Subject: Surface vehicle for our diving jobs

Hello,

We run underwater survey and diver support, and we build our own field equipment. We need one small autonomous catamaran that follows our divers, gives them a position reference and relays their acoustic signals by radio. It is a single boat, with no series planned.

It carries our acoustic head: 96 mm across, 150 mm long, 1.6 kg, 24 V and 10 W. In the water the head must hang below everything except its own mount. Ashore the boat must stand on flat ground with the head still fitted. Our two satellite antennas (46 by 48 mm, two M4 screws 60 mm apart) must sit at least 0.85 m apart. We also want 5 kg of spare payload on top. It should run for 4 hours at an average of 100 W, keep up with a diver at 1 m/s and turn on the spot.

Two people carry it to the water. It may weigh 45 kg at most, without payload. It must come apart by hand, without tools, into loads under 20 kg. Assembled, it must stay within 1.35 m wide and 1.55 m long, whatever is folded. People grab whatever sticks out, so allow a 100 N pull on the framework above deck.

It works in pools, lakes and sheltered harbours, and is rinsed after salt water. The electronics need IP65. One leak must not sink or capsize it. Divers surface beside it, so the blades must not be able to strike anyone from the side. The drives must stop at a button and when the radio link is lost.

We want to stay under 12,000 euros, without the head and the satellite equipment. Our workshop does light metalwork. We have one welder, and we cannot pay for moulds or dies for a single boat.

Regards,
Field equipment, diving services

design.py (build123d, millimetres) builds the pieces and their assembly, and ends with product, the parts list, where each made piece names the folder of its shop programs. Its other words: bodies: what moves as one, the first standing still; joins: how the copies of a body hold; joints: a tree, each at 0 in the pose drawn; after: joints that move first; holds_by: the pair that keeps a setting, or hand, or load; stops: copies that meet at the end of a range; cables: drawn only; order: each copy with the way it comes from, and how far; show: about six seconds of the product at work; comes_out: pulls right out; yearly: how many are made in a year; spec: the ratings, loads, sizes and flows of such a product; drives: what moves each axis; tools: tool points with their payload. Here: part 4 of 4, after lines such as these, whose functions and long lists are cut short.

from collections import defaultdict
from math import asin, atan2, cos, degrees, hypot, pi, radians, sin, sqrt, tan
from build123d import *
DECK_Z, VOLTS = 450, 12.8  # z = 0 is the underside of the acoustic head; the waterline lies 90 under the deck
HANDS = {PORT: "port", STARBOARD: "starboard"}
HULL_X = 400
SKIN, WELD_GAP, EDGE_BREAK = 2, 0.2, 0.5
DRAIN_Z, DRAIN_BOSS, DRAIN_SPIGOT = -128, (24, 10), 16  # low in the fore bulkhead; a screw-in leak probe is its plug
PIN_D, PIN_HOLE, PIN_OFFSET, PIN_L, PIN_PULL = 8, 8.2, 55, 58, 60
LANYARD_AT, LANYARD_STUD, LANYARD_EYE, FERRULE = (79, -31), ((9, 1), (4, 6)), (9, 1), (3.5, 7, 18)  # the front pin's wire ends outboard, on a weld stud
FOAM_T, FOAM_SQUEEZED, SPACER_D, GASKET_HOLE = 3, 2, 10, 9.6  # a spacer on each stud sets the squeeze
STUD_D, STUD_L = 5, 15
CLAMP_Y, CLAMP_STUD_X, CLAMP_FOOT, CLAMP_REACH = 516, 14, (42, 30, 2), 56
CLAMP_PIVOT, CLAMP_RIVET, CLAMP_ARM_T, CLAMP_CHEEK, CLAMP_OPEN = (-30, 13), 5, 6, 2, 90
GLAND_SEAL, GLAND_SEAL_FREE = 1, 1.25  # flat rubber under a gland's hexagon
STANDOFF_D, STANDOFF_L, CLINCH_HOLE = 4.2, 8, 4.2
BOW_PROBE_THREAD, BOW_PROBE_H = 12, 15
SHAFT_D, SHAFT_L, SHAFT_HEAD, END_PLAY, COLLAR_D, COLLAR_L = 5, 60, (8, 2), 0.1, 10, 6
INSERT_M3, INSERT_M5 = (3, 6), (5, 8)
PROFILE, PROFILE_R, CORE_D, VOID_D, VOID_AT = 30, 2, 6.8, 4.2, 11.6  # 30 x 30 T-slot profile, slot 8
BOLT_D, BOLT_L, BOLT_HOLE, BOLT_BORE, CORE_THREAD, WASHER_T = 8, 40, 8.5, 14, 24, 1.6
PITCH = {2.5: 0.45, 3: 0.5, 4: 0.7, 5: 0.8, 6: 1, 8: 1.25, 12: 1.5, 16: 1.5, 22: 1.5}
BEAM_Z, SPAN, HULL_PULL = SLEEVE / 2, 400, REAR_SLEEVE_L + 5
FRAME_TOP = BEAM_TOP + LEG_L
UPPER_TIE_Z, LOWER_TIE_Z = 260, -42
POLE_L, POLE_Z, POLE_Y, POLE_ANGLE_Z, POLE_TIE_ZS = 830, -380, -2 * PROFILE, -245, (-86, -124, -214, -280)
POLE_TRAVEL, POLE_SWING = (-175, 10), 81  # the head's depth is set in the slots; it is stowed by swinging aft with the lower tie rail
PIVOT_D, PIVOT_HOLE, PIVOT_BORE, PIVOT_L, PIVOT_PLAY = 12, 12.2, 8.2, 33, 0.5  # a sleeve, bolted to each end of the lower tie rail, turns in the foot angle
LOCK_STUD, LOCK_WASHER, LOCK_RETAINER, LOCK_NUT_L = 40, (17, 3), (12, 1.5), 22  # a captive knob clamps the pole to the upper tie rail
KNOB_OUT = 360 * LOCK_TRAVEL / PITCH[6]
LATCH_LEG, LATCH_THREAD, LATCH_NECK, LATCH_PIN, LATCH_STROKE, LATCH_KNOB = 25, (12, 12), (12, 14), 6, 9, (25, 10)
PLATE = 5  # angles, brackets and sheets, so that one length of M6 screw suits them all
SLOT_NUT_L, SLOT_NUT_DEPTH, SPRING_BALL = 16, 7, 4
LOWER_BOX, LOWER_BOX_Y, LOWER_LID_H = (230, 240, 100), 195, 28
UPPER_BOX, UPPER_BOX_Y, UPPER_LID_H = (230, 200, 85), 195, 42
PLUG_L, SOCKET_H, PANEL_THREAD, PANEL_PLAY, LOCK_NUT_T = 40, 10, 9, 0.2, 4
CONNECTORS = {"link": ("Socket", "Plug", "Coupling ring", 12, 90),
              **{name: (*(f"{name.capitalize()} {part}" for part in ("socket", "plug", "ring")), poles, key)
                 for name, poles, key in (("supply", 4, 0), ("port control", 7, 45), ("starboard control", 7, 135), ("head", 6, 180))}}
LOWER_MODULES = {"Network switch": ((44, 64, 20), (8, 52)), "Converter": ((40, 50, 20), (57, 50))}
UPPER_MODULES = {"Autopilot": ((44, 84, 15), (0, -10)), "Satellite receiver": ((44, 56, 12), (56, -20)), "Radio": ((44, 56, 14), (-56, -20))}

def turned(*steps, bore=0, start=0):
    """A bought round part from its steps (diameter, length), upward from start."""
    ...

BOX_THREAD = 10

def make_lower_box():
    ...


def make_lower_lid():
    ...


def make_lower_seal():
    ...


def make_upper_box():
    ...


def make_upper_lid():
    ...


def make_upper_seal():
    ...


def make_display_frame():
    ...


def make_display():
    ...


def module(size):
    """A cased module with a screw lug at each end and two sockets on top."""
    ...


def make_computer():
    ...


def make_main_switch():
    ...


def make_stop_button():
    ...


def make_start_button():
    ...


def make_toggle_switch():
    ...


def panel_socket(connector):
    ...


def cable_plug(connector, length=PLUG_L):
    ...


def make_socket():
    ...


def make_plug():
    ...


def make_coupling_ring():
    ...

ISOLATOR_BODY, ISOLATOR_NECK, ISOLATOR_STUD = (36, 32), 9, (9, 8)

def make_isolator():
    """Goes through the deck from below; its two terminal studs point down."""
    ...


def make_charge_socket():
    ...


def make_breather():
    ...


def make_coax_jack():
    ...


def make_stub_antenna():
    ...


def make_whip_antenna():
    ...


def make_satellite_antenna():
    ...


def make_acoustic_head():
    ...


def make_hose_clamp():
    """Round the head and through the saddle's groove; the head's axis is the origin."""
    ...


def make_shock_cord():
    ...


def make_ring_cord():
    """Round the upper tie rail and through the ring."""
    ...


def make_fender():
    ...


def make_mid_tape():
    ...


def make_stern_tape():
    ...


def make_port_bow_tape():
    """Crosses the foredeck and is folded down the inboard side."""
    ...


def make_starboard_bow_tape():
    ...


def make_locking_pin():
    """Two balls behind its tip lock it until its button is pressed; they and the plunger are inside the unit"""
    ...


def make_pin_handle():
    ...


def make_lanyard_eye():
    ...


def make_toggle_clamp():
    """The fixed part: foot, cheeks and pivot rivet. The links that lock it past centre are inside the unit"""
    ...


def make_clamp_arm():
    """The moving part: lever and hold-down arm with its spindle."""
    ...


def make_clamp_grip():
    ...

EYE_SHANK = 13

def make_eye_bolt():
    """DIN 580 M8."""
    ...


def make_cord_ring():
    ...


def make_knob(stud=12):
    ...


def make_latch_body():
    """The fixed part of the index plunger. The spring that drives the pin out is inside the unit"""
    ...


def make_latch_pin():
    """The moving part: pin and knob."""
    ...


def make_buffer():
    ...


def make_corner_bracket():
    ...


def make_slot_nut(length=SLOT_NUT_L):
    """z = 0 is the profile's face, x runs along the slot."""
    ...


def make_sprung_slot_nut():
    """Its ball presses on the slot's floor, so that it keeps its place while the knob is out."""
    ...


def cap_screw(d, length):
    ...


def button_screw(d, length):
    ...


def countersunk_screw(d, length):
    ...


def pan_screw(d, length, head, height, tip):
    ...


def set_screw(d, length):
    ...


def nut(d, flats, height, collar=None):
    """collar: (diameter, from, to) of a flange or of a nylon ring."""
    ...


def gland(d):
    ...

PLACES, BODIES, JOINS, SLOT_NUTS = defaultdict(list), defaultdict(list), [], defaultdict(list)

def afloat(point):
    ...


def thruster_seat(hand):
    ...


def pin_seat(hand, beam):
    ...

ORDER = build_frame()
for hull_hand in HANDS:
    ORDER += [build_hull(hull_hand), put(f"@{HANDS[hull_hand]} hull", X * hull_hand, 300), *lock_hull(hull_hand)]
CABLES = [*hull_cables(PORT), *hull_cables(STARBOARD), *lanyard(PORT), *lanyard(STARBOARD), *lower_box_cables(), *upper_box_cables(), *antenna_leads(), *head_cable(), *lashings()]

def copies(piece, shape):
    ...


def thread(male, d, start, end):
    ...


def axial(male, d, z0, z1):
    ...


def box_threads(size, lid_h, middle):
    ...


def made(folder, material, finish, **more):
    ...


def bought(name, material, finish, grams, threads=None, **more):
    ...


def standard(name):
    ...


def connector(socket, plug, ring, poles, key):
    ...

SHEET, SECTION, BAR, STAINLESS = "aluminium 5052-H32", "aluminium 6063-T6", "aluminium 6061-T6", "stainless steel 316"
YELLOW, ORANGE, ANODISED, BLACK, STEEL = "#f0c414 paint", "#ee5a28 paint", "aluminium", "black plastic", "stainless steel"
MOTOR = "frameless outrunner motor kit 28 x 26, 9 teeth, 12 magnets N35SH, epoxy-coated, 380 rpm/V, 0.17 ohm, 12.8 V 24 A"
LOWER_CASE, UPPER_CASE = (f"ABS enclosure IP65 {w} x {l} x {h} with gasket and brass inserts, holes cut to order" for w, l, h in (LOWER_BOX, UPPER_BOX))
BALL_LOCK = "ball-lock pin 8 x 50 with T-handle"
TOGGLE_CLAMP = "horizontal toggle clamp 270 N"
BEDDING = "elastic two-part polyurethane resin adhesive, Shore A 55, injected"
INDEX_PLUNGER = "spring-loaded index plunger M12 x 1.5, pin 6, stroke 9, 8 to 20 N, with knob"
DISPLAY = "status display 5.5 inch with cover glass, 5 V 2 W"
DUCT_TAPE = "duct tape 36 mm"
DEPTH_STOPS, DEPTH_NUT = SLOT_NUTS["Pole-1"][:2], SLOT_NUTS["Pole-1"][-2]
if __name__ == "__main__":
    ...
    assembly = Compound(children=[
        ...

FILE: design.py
        *copies("Drain boss", turned((DRAIN_SPIGOT, SKIN), DRAIN_BOSS, bore=12, start=-SKIN)),  # Drain boss
        *copies("Isolator", make_isolator()),  # Isolator
        *copies("Charge socket", make_charge_socket()),  # Charge socket
        *copies("Breather", make_breather()),  # Breather
        *copies("Fender", make_fender()),  # Fender
        *copies("Port bow tape", make_port_bow_tape()),  # Port bow tape
        *copies("Starboard bow tape", make_starboard_bow_tape()),  # Starboard bow tape
        *copies("Mid tape", make_mid_tape()),  # Mid tape
        *copies("Stern tape", make_stern_tape()),  # Stern tape
        *copies("Locking pin", make_locking_pin()),  # Locking pin
        *copies("Pin handle", make_pin_handle()),  # Pin handle
        *copies("Lanyard eye", make_lanyard_eye()),  # Lanyard eye
        *copies("Weld stud M4", turned(*LANYARD_STUD)),  # Weld stud M4
        *copies("Toggle clamp", make_toggle_clamp()),  # Toggle clamp
        *copies("Clamp arm", make_clamp_arm()),  # Clamp arm
        *copies("Clamp grip", make_clamp_grip()),  # Clamp grip
        *copies("Eye bolt", make_eye_bolt()),  # Eye bolt
        *copies("Corner bracket", make_corner_bracket()),  # Corner bracket
        *copies("Slot nut", make_slot_nut()),  # Slot nut
        *copies("Cord ring", make_cord_ring()),  # Cord ring
        *copies("Ring cord", make_ring_cord()),  # Ring cord
        *copies("Knob", make_knob()),  # Knob
        *copies("Lock knob", make_knob(LOCK_STUD)),  # Lock knob
        *copies("Lock washer", turned(LOCK_WASHER, bore=6.4)),  # Lock washer
        *copies("Lock retainer", turned(LOCK_RETAINER, bore=6)),  # Lock retainer
        *copies("Sprung slot nut", make_sprung_slot_nut()),  # Sprung slot nut
        *copies("Latch body", make_latch_body()),  # Latch body
        *copies("Latch pin", make_latch_pin()),  # Latch pin
        *copies("Pivot screw", button_screw(8, 50)),  # Pivot screw
        *copies("Pivot spacer", turned((PIVOT_D, PIVOT_L), bore=PIVOT_BORE)),  # Pivot spacer
        *copies("Buffer", make_buffer()),  # Buffer
        *copies("Acoustic head", make_acoustic_head()),  # Acoustic head
        *copies("Hose clamp", make_hose_clamp()),  # Hose clamp
        *copies("Satellite antenna", make_satellite_antenna()),  # Satellite antenna
        *copies("Whip antenna", make_whip_antenna()),  # Whip antenna
        *copies("Stub antenna", make_stub_antenna()),  # Stub antenna
        *copies("Coax jack", make_coax_jack()),  # Coax jack
        *copies("Lower box", make_lower_box()),  # Lower box
        *copies("Lower lid", make_lower_lid()),  # Lower lid
        *copies("Lower seal", make_lower_seal()),  # Lower seal
        *copies("Upper box", make_upper_box()),  # Upper box
        *copies("Upper lid", make_upper_lid()),  # Upper lid
        *copies("Upper seal", make_upper_seal()),  # Upper seal
        *copies("Display frame", make_display_frame()),  # Display frame
        *copies("Display", make_display()),  # Display
        *copies("Shock cord", make_shock_cord()),  # Shock cord
        *copies("Computer", make_computer()),  # Computer
        *copies("Converter", module(LOWER_MODULES["Converter"][0])),  # Converter
        *copies("Network switch", module(LOWER_MODULES["Network switch"][0])),  # Network switch
        *copies("Autopilot", module(UPPER_MODULES["Autopilot"][0])),  # Autopilot
        *copies("Satellite receiver", module(UPPER_MODULES["Satellite receiver"][0])),  # Satellite receiver
        *copies("Radio", module(UPPER_MODULES["Radio"][0])),  # Radio
        *copies("Main switch", make_main_switch()),  # Main switch
        *copies("Stop button", make_stop_button()),  # Stop button
        *copies("Start button", make_start_button()),  # Start button
        *copies("Toggle switch", make_toggle_switch()),  # Toggle switch
        *copies("Socket", make_socket()),  # Socket
        *copies("Plug", make_plug()),  # Plug
        *copies("Coupling ring", make_coupling_ring()),  # Coupling ring
        *copies("Supply socket", panel_socket("supply")),  # Supply socket
        *copies("Supply plug", cable_plug("supply")),  # Supply plug
        *copies("Supply ring", make_coupling_ring()),  # Supply ring
        *copies("Port control socket", panel_socket("port control")),  # Port control socket
        *copies("Port control plug", cable_plug("port control")),  # Port control plug
        *copies("Port control ring", make_coupling_ring()),  # Port control ring
        *copies("Starboard control socket", panel_socket("starboard control")),  # Starboard control socket
        *copies("Starboard control plug", cable_plug("starboard control")),  # Starboard control plug
        *copies("Starboard control ring", make_coupling_ring()),  # Starboard control ring
        *copies("Head socket", panel_socket("head")),  # Head socket
        *copies("Head plug", cable_plug("head")),  # Head plug
        *copies("Head ring", make_coupling_ring()),  # Head ring
        *copies("Gland M12", gland(12)),  # Gland M12
        *copies("Gland M16", gland(16)),  # Gland M16
        *copies("Gland seal M12", turned((16, GLAND_SEAL_FREE), bore=12)),  # Gland seal M12
        *copies("Gland seal M16", turned((21, GLAND_SEAL_FREE), bore=16)),  # Gland seal M16
        *copies("Lock nut M12", nut(12, 15, LOCK_NUT_T)),  # Lock nut M12
        *copies("Lock nut M16", nut(16, 19, LOCK_NUT_T)),  # Lock nut M16
        *copies("Lock nut M22", nut(22, 27, LOCK_NUT_T)),  # Lock nut M22
        *copies("Flange nut M5", nut(5, 8, 5, (11.8, 0, 1))),  # Flange nut M5
        *copies("Gasket spacer", turned((SPACER_D, FOAM_SQUEEZED), bore=5.3)),  # Gasket spacer
        *copies("Sealing washer", turned((11, 2), bore=5.3)),  # Sealing washer
        *copies("End washer", turned((24, 2), bore=8.4)),  # End washer
        *copies("Nut M4", nut(4, 7, 3.2)),  # Nut M4
        *copies("Nut M8", nut(8, 13, 6.8, (11.5, 6.8, 9.2))),  # Nut M8
        *copies("Thin nut M12", nut(12, 18, 6)),  # Thin nut M12
        *copies("Washer M6", turned((12, WASHER_T), bore=6.4)),  # Washer M6
        *copies("Washer M8", turned((16, WASHER_T), bore=8.4)),  # Washer M8
        *copies("Stud M5", turned((STUD_D, STUD_L))),  # Stud M5
        *copies("Standoff M3", turned((STANDOFF_D, STANDOFF_L), bore=3)),  # Standoff M3
        *copies("Standoff M2.5", turned((STANDOFF_D, STANDOFF_L), bore=2.5)),  # Standoff M2.5
        *copies("Clinch nut M3", turned((CLINCH_HOLE, 0.9), (6.3, 1.5), bore=3, start=-0.9)),  # Clinch nut M3
        *copies("Insert M3", turned((INSERT_M3[0] + 1, INSERT_M3[1]), bore=3, start=-INSERT_M3[1])),  # Insert M3
        *copies("Insert M5", turned((INSERT_M5[0] + 1, INSERT_M5[1]), bore=5, start=-INSERT_M5[1])),  # Insert M5
        *copies("Cap screw M3x10", cap_screw(3, 10)),  # Cap screw M3x10
        *copies("Cap screw M4x16", cap_screw(4, 16)),  # Cap screw M4x16
        *copies("Cap screw M5x12", cap_screw(5, 12)),  # Cap screw M5x12
        *copies("Cap screw M6x30", cap_screw(6, 30)),  # Cap screw M6x30
        *copies("Cap screw M8x40", cap_screw(8, 40)),  # Cap screw M8x40
        *copies("Button screw M3x6", button_screw(3, 6)),  # Button screw M3x6
        *copies("Button screw M3x8", button_screw(3, 8)),  # Button screw M3x8
        *copies("Button screw M4x8", button_screw(4, 8)),  # Button screw M4x8
        *copies("Button screw M4x12", button_screw(4, 12)),  # Button screw M4x12
        *copies("Button screw M6x12", button_screw(6, 12)),  # Button screw M6x12
        *copies("Button screw M8x16", button_screw(8, 16)),  # Button screw M8x16
        *copies("Countersunk screw M4x10", countersunk_screw(4, 10)),  # Countersunk screw M4x10
        *copies("Countersunk screw M6x12", countersunk_screw(6, 12)),  # Countersunk screw M6x12
        *copies("Tapping screw 2.9x9.5", pan_screw(2.9, 9.5, 5.5, 2.4, 1.15)),  # Tapping screw 2.9x9.5
        *copies("Tapping screw 2.9x13", pan_screw(2.9, 13, 5.5, 2.4, 1.15)),  # Tapping screw 2.9x13
        *copies("Pan screw M2.5x6", pan_screw(2.5, 6, 5, 2.1, 0.3)),  # Pan screw M2.5x6
        *copies("Set screw M3x3", set_screw(3, 3)),  # Set screw M3x3
        *copies("Set screw M6x8", set_screw(6, 8)),  # Set screw M6x8
    ])

product = {
    "name": "Autonomous catamaran surface vehicle",
    "yearly": 1,
    "pieces": {
        "Bottom": made("bottom", SHEET, YELLOW),
        "Port side": made("port_side", SHEET, YELLOW),
        "Starboard side": made("starboard_side", SHEET, YELLOW),
        "Deck": made("deck", SHEET, YELLOW),
        "Transom": made("transom", SHEET, YELLOW),
        "Stem bar": made("stem_bar", SHEET, YELLOW),
        "Skeg": made("skeg", SHEET, YELLOW),
        "Fore bulkhead": made("fore_bulkhead", SHEET, YELLOW),
        "Aft bulkhead": made("aft_bulkhead", SHEET, YELLOW),
        "Buoyancy block": made("buoyancy_block", "foam", "white foam"),  # closed-cell PVC, 48 kg a cubic metre
        "Battery tray": made("battery_tray", SHEET, YELLOW),
        "Pack stop": made("pack_stop", SHEET, YELLOW),
        "Controller ledge": made("controller_ledge", SHEET, YELLOW),
        "Sleeve cap": made("sleeve_cap", SHEET, YELLOW),
        "Handle ear": made("handle_ear", SHEET, YELLOW),
        "Handle doubler": made("handle_doubler", SHEET, YELLOW),
        "Front sleeve": made("front_sleeve", SECTION, YELLOW),
        "Rear sleeve": made("rear_sleeve", SECTION, YELLOW),
        "Front liner": made("front_liner", "PA12", BLACK),
        "Rear liner": made("rear_liner", "PA12", BLACK),
        "Handle grip": made("handle_grip", SECTION, YELLOW),
        "Pin boss": made("pin_boss", BAR, YELLOW),
        "Main hatch": made("main_hatch", SHEET, ORANGE),
        "Aft hatch": made("aft_hatch", SHEET, ORANGE),
        "Main gasket": made("main_gasket", "foam", "black foam"),
        "Aft gasket": made("aft_gasket", "foam", "black foam"),
        "Stem strip": made("stem_strip", "rubber EPDM", "black rubber"),
        "Marker plate": made("marker_plate", SHEET, "black paint"),
        "Stator base": made("stator_base", "PA12", BLACK),
        "Nose cone": made("nose_cone", "PA12", BLACK),
        "Nozzle": made("nozzle", "PA12", BLACK),
        "Grille": made("grille", "PA12", BLACK),
        "Port propeller": made("port_propeller", "PA12", BLACK),
        "Starboard propeller": made("starboard_propeller", "PA12", BLACK),
        "Thruster bracket": made("thruster_bracket", "PA12", BLACK),
        "Head saddle": made("head_saddle", "PA12", BLACK),
        "Bearing tube": made("bearing_tube", BAR, ANODISED),
        "Rotor base": made("rotor_base", BAR, ANODISED),
        "Shaft": made("shaft", STAINLESS, STEEL),
        "Front beam": made("front_beam", SECTION, ANODISED),
        "Rear beam": made("rear_beam", SECTION, ANODISED),
        "Leg": made("leg", SECTION, ANODISED),
        "Cross rail": made("cross_rail", SECTION, ANODISED),
        "Top side rail": made("top_side_rail", SECTION, ANODISED),
        "Lower side rail": made("lower_side_rail", SECTION, ANODISED),
        "Antenna arm": made("antenna_arm", SECTION, ANODISED),
        "Upright": made("upright", SECTION, ANODISED),
        "Upper tie rail": made("upper_tie_rail", SECTION, ANODISED),
        "Lower tie rail": made("lower_tie_rail", SECTION, ANODISED),
        "Pole": made("pole", SECTION, ANODISED),
        "Angle": made("angle", SECTION, ANODISED),
        "Pole angle": made("pole_angle", SECTION, ANODISED),
        "Foot angle": made("foot_angle", SECTION, ANODISED),
        "Latch angle": made("latch_angle", SECTION, ANODISED),
        "Index plate": made("index_plate", BAR, ANODISED),
        "Riser": made("riser", SECTION, ANODISED),
        "Antenna plate": made("antenna_plate", SHEET, ANODISED),
        "Lower box plate": made("lower_box_plate", SHEET, ANODISED),
        "Upper box plate": made("upper_box_plate", SHEET, ANODISED),
        "Platform": made("platform", "PC", "#e4dfee plastic"),
        "Shelf": made("shelf", "PC", "clear"),
        "Hull board": made("hull_board", "FR4", "green plastic"),
        "Power board": made("power_board", "FR4", "green plastic"),
        "Deck beam": made("deck_beam", SECTION, YELLOW),
        "Motor stator": bought(MOTOR, "electrical steel M270-35A", "copper", 95),
        "Motor rotor": bought(MOTOR, "stainless steel 430", STEEL, 89),
        "Bush": bought("flanged polymer plain bearing ISO 3547 5 x 7 x 5", "acetal (POM)", "white plastic", 0.3),
        "Shaft collar": bought("shaft collar DIN 705 A5", STAINLESS, STEEL, 2.6, [thread(False, 3, (0, -COLLAR_D / 2, 0), (0, -SHAFT_D / 2, 0))]),
        "Battery pack": bought("LiFePO4 battery pack 12.8 V 20 Ah 181 x 167 x 77 with BMS protection and thermistor, XT60 socket", "ABS", "#24409a plastic", 2800),
        "Battery strap": bought("webbing strap 25 mm with cam buckle", "fabric", "black fabric", 35, flexible=True),
        "Speed controller": bought("sensorless brushless speed controller 12.8 V 30 A, reversing, in a heat-sink case", BAR, "#30343a paint", 60),
        "Leak probe": bought("leak sensor probe 5 V", "ABS", "#2a62c8 plastic", 3),
        "Bow probe": bought("screw-in leak probe 5 V, IP68, M12 x 1.5", "PPSU", "#2a62c8 plastic", 6, axial(True, 12, 0, -BOW_PROBE_THREAD)),
        "Front glue bed": bought(BEDDING, "rubber PU", "black rubber", 17),
        "Rear glue bed": bought(BEDDING, "rubber PU", "black rubber", 24),
        "Drain boss": bought("weld-in boss 24 x 10, tapped M12 x 1.5", SHEET, ANODISED, 10, axial(False, 12, DRAIN_BOSS[1], -SKIN)),
        "Isolator": bought("rotary battery isolator switch 24 V 50 A, IP67, M22, with gasket", "PA6", BLACK, 70, axial(True, 22, 0, ISOLATOR_NECK)),
        "Charge socket": bought("charging socket IP67, 2 poles, 10 A, M16, with gasket and screw cap", "PA6", BLACK, 14, axial(True, 16, 0, -PANEL_THREAD)),
        "Breather": bought("pressure-equalising membrane vent IP68, M12, with gasket", "PA6", BLACK, 3, axial(True, 12, 0, -PANEL_THREAD)),
        "Fender": bought("foam noodle 50 x 1300", "foam", "#f6a83c foam", 100),
        "Port bow tape": bought(DUCT_TAPE, "fabric", "#9896a8 fabric", 3, flexible=True),
        "Starboard bow tape": bought(DUCT_TAPE, "fabric", "#9896a8 fabric", 3, flexible=True),
        "Mid tape": bought(DUCT_TAPE, "fabric", "#9896a8 fabric", 3, flexible=True),
        "Stern tape": bought(DUCT_TAPE, "fabric", "#9896a8 fabric", 3, flexible=True),
        "Locking pin": bought(BALL_LOCK, STAINLESS, STEEL, 40),
        "Pin handle": bought(BALL_LOCK, "PA6", BLACK, 6),
        "Lanyard eye": bought("swaged eye M4 for wire rope 1.5", STAINLESS, STEEL, 1.2),
        "Weld stud M4": bought("capacitor-discharge weld stud M4 x 6 with large flange", SHEET, ANODISED, 0.3, axial(True, 4, 1, 7)),
        "Toggle clamp": bought(TOGGLE_CLAMP, STAINLESS, STEEL, 32),
        "Clamp arm": bought(TOGGLE_CLAMP, STAINLESS, STEEL, 28),
        "Clamp grip": bought(TOGGLE_CLAMP, "PVC", "#ee6a30 plastic", 6),
        "Eye bolt": bought("eye bolt DIN 580 M8", STAINLESS, STEEL, 52, axial(True, 8, 0, -EYE_SHANK)),
        "Corner bracket": bought("die-cast corner bracket 28 x 28 for profile 30", "aluminium A380", ANODISED, 21),
        "Slot nut": bought("T-slot nut M6, slot 8", STAINLESS, STEEL, 7, axial(False, 6, -0.6, -SLOT_NUT_DEPTH)),
        "Cord ring": bought("ring bolt 6, eye 5 x 17", STAINLESS, STEEL, 12),
        "Ring cord": bought("braided cord 3 mm", "fabric", "#dcdce6 fabric", 3, flexible=True),
        "Knob": bought("clamping knob 28 with stud M6 x 12", "PA6", BLACK, 14, axial(True, 6, 0, -12)),
        "Lock knob": bought("clamping knob 28 with stainless stud M6 x 40", "PA6", BLACK, 20, axial(True, 6, 0, -LOCK_STUD)),
        "Lock washer": bought("thick washer DIN 7349 M6", STAINLESS, STEEL, 4.6),
        "Lock retainer": bought("push-on retaining washer for M6, 12 x 1.5", "PA6", "white plastic", 0.2),
        "Sprung slot nut": bought("T-slot nut M6, slot 8, with spring ball", STAINLESS, STEEL, 10, axial(False, 6, -0.6, -SLOT_NUT_DEPTH)),
        "Latch body": bought(INDEX_PLUNGER, STAINLESS, STEEL, 22, axial(True, 12, 0, -LATCH_THREAD[1])),
        "Latch pin": bought(INDEX_PLUNGER, STAINLESS, BLACK, 14),
        "Pivot screw": standard("ISO7380 M8x50"),
        "Pivot spacer": bought("spacer sleeve 8.2 x 12 x 33", STAINLESS, STEEL, 16),
        "Buffer": bought("rubber buffer 30 x 40 with M6 insert", "rubber EPDM", "black rubber", 40, axial(False, 6, 0, -BOX_THREAD)),
        "Acoustic head": bought("USBL acoustic positioning head and modem, 24 to 32 kHz, 500 m, 24 V 10 W", "acetal (POM)", BLACK, 1600),
        "Hose clamp": bought("worm-drive hose clamp 90-110 x 9", STAINLESS, STEEL, 26, flexible=True),
        "Satellite antenna": bought("multi-band GNSS patch antenna, active 3.3 V", "ASA", BLACK, 110),
        "Whip antenna": bought("whip antenna 560 with loading coils, 50 ohm, M6 base", STAINLESS, "black paint", 90, axial(False, 6, 0, BOX_THREAD)),
        "Stub antenna": bought("stub antenna 5 GHz, 50 ohm, IP67, bulkhead mount M12", "TPU", BLACK, 20, axial(True, 12, 0, -PANEL_THREAD)),
        "Coax jack": bought("coaxial bulkhead jack 50 ohm, IP67, M12, with its plug", "brass C360", "nickel", 22, axial(True, 12, 0, -PANEL_THREAD)),
        "Lower box": bought(LOWER_CASE, "ABS", "#b9b2a0 plastic", 440, box_threads(LOWER_BOX, LOWER_LID_H, False)),
        "Lower lid": bought(LOWER_CASE, "ABS", "#b9b2a0 plastic", 260),
        "Lower seal": bought("enclosure gasket 230 x 240", "rubber EPDM", "grey rubber", 7),
        "Upper box": bought(UPPER_CASE, "ABS", "#d6d5de plastic", 290, box_threads(UPPER_BOX, UPPER_LID_H, True)),
        "Upper lid": bought(UPPER_CASE, "ABS", "#d6d5de plastic", 240),
        "Upper seal": bought("enclosure gasket 230 x 200", "rubber EPDM", "grey rubber", 6),
        "Display frame": bought(DISPLAY, "PC", "#4a4c5c plastic", 15),
        "Display": bought(DISPLAY, "PC", "#9a9db4 plastic", 110),
        "Shock cord": bought("shock cord 6 mm", "rubber NR", "#b0424e rubber", 30, flexible=True),
        "Computer": bought("single-board computer 85 x 56, 5 V 6 W", "FR4", "green plastic", 50),
        "Converter": bought("DC-DC converter 12 V to 24 V 30 W", BAR, ANODISED, 80),
        "Network switch": bought("Ethernet switch 5 ports, 12 V 2 W", "ABS", "#30343a plastic", 70),
        "Autopilot": bought("autopilot with inertial unit and compass, 5 V 2 W", "ABS", "#e07a1e plastic", 60),
        "Satellite receiver": bought("two-antenna RTK GNSS receiver, 5 V 1 W", BAR, ANODISED, 50),
        "Radio": bought("radio module 5 GHz and 433 MHz, 12 V 4 W", BAR, "#30343a paint", 70),
        "Main switch": bought("rotary main switch 24 V 10 A, IP67, M16", "PA6", BLACK, 30, axial(True, 16, 0, -PANEL_THREAD)),
        "Stop button": bought("latching stop button 24 V 3 A, IP67, M16", STAINLESS, STEEL, 18, axial(True, 16, 0, -PANEL_THREAD)),
        "Start button": bought("push button 24 V 2 A, IP67, M12", STAINLESS, STEEL, 10, axial(True, 12, 0, -PANEL_THREAD)),
        "Toggle switch": bought("toggle switch 24 V 5 A with sealing boot, M12", "PA6", BLACK, 14, axial(True, 12, 0, -PANEL_THREAD)),
        **{name: piece for parts in CONNECTORS.values() for name, piece in connector(*parts).items()},
        "Gland M12": {"bought": "GLAND M12", "finish": BLACK},
        "Gland M16": {"bought": "GLAND M16", "finish": BLACK},
        "Gland seal M12": bought("flat sealing ring M12", "rubber EPDM", "black rubber", 0.2),
        "Gland seal M16": bought("flat sealing ring for gland M16", "rubber EPDM", "black rubber", 0.3),
        "Lock nut M12": bought("lock nut M12 x 1.5", "PA6", BLACK, 1, axial(False, 12, 0, LOCK_NUT_T)),
        "Lock nut M16": bought("lock nut M16 x 1.5", "PA6", BLACK, 1.5, axial(False, 16, 0, LOCK_NUT_T)),
        "Lock nut M22": bought("lock nut M22 x 1.5", "PA6", BLACK, 2.5, axial(False, 22, 0, LOCK_NUT_T)),
        "Flange nut M5": bought("serrated flange nut DIN 6923 M5", STAINLESS, STEEL, 1.8, axial(False, 5, 0, 5)),
        "Gasket spacer": bought("spacer ring 5.3 x 10 x 2", STAINLESS, STEEL, 0.9),
        "Sealing washer": bought("bonded sealing washer M5", STAINLESS, STEEL, 0.6),
        "End washer": bought("large washer DIN 9021 M8", STAINLESS, STEEL, 6),
        "Nut M4": standard("ISO4032 M4"),
        "Nut M8": standard("ISO7040 M8"),
        "Thin nut M12": standard("ISO4035 M12x1.5"),
        "Washer M6": standard("ISO7089 M6"),
        "Washer M8": standard("ISO7089 M8"),
        "Stud M5": standard("STUD M5x15"),
        "Standoff M3": standard("STANDOFF M3x8"),
        "Standoff M2.5": standard("STANDOFF M2.5x8"),
        "Clinch nut M3": standard("CLINCH M3"),
        "Insert M3": {"bought": "INSERT M3x6"},
        "Insert M5": standard("INSERT M5x8"),
        "Cap screw M3x10": standard("ISO4762 M3x10"),
        "Cap screw M4x16": standard("ISO4762 M4x16"),
        "Cap screw M5x12": standard("ISO4762 M5x12"),
        "Cap screw M6x30": standard("ISO4762 M6x30"),
        "Cap screw M8x40": standard("ISO4762 M8x40"),
        "Button screw M3x6": standard("ISO7380 M3x6"),
        "Button screw M3x8": standard("ISO7380 M3x8"),
        "Button screw M4x8": standard("ISO7380 M4x8"),
        "Button screw M4x12": standard("ISO7380 M4x12"),
        "Button screw M6x12": standard("ISO7380 M6x12"),
        "Button screw M8x16": standard("ISO7380 M8x16"),
        "Countersunk screw M4x10": standard("ISO10642 M4x10"),
        "Countersunk screw M6x12": standard("ISO10642 M6x12"),
        "Tapping screw 2.9x9.5": standard("TAPPING 2.9x9.5"),
        "Tapping screw 2.9x13": standard("TAPPING 2.9x13"),
        "Pan screw M2.5x6": standard("ISO7045 M2.5x6"),

        "Set screw M3x3": standard("ISO4026 M3x3"),
        "Set screw M6x8": standard("ISO4026 M6x8"),
    },
    "bodies": {"frame": BODIES["frame"], **BODIES},
    "joins": JOINS,
    "joints": [
        # The pole is worked by hand at the quay: the knob is screwed out to its retainer, and the latch is lifted to start the swing
        {"name": "pole knob", "type": "screw", "on": "frame", "moves": "pole knob", "at": afloat((0, -PROFILE, UPPER_TIE_Z)), "axis": [0, 1, 0], "pitch": PITCH[6],
         "range": [0, KNOB_OUT]},
        {"name": "pole lock", "type": "slide", "on": "frame", "moves": "pole latch", "at": afloat((0, -PROFILE, BEAM_Z)), "axis": [0, 0, 1], "range": [0, LATCH_STROKE]},
        {"name": "pole swing", "type": "hinge", "on": "frame", "moves": "pole rail", "at": afloat((0, -PROFILE, LOWER_TIE_Z)), "axis": [1, 0, 0], "range": [0, POLE_SWING],
         "after": {"pole knob": KNOB_OUT, "pole lock": LATCH_STROKE}, "holds_by": ["Latch pin-1", "Index plate-1"]},
        # The head's depth is set once, with the knob and the two screws in the pole's sides slackened, so that their three nuts stay behind; those screws have no joints here
        {"name": "pole", "type": "slide", "on": "pole rail", "moves": "pole", "at": afloat((0, POLE_Y, LOWER_TIE_Z)), "axis": [0, 0, 1], "range": list(POLE_TRAVEL),
         "after": {"pole knob": KNOB_OUT}, "holds_by": [SLOT_NUTS["Pole-1"][-1], "Pole-1"]},
        *[joint for k, (hand, side) in enumerate(HANDS.items(), 1) for joint in (
            # A hull comes off once its two plugs and its two pins are pulled; the plugs have no joints here
            {"name": f"{side} hull", "type": "slide", "on": "frame", "moves": f"{side} hull", "at": afloat((hand * HULL_X, 0, BEAM_Z)), "axis": [hand, 0, 0],
             "range": [0, HULL_PULL], "comes_out": True, "after": {f"{side} {end} pin": PIN_PULL for end in ("front", "rear")}},
            # Each pin is held by its own ball lock, which is inside the bought unit
            *[{"name": f"{side} {end} pin", "type": "slide", "on": f"{side} hull", "moves": f"{side} {end} pin", "at": afloat(pin_seat(hand, beam).position),
               "axis": [0, 1 if beam else -1, 0], "range": [0, PIN_PULL], "comes_out": True} for beam, end in enumerate(("front", "rear"))],
            {"name": f"{side} clamp", "type": "hinge", "on": f"{side} hull", "moves": f"{side} clamp", "at": afloat((hand * HULL_X, CLAMP_Y + CLAMP_PIVOT[0], CLAMP_PIVOT[1])),
             "axis": [1, 0, 0], "range": [0, CLAMP_OPEN], "holds_by": [f"Clamp arm-{k}", f"Toggle clamp-{k}"]},
            {"name": f"{side} propeller", "type": "hinge", "on": f"{side} hull", "moves": f"{side} rotor", "at": afloat(thruster_seat(hand).position), "axis": [0, -hand, 0]},
        )],
    ],
    "stops": [*[{"joint": "pole", "at": end, "between": [stop, DEPTH_NUT]} for stop, end in zip(DEPTH_STOPS, POLE_TRAVEL)],
              {"joint": "pole knob", "at": KNOB_OUT, "between": ["Lock retainer-1", "Upper tie rail-1"]},
              {"joint": "pole swing", "at": 0, "between": ["Pole-1", "Upper tie rail-1"]},
              {"joint": "pole swing", "at": POLE_SWING, "between": ["Acoustic head-1", "Buffer-1"]},
              *[stop for k, side in enumerate(HANDS.values(), 1) for stop in (
                  {"joint": f"{side} hull", "at": 0, "between": [f"Sleeve cap-{2 * k - 1}", "Front beam-1"]},
                  {"joint": f"{side} hull", "at": 0, "between": [f"Sleeve cap-{2 * k}", "Rear beam-1"]},
                  {"joint": f"{side} clamp", "at": 0, "between": [f"Clamp arm-{k}", f"Aft hatch-{k}"]},
                  {"joint": f"{side} clamp", "at": CLAMP_OPEN, "between": [f"Clamp arm-{k}", f"Toggle clamp-{k}"]})]],
    "drives": [{"joint": f"{side} propeller", "by": [f"Motor stator-{k}", f"Motor rotor-{k}"], "rated": 0.5, "peak": 0.6, "speed": 18000} for k, side in enumerate(HANDS.values(), 1)],
    "tools": [{"on": "Platform-1", "at": afloat((0, UPPER_BOX_Y + UPPER_BOX[1] / 2 + 55, FRAME_TOP + PLATE)), "payload_kg": 5}],
    "cables": CABLES,
    "order": ORDER,
    "show": [
        {"move": {"port propeller": 1080, "starboard propeller": 1080}, "seconds": 1.6, "steady": True},  # ahead
        {"move": {"port propeller": 1800, "starboard propeller": 360}, "seconds": 1.2, "steady": True},  # turn on the spot
        {"move": {"port propeller": 2520, "starboard propeller": 1080}, "seconds": 1, "steady": True},  # follow the divers home
        {"move": {"pole knob": KNOB_OUT}, "seconds": 0.6},  # at the quay, by hand: unclamp the pole
        {"move": {"pole lock": LATCH_STROKE}, "seconds": 0.2},
        {"move": {"pole swing": POLE_SWING}, "seconds": 1.4},  # swing the head up between the hulls for landing
        {"move": {"pole lock": 0}, "seconds": 0.2},  # and the latch drops in
    ],
    "spec": {"grams": 38000, "volts": VOLTS, "watts": 100, "run_hours": 4, "ip": 65},
}
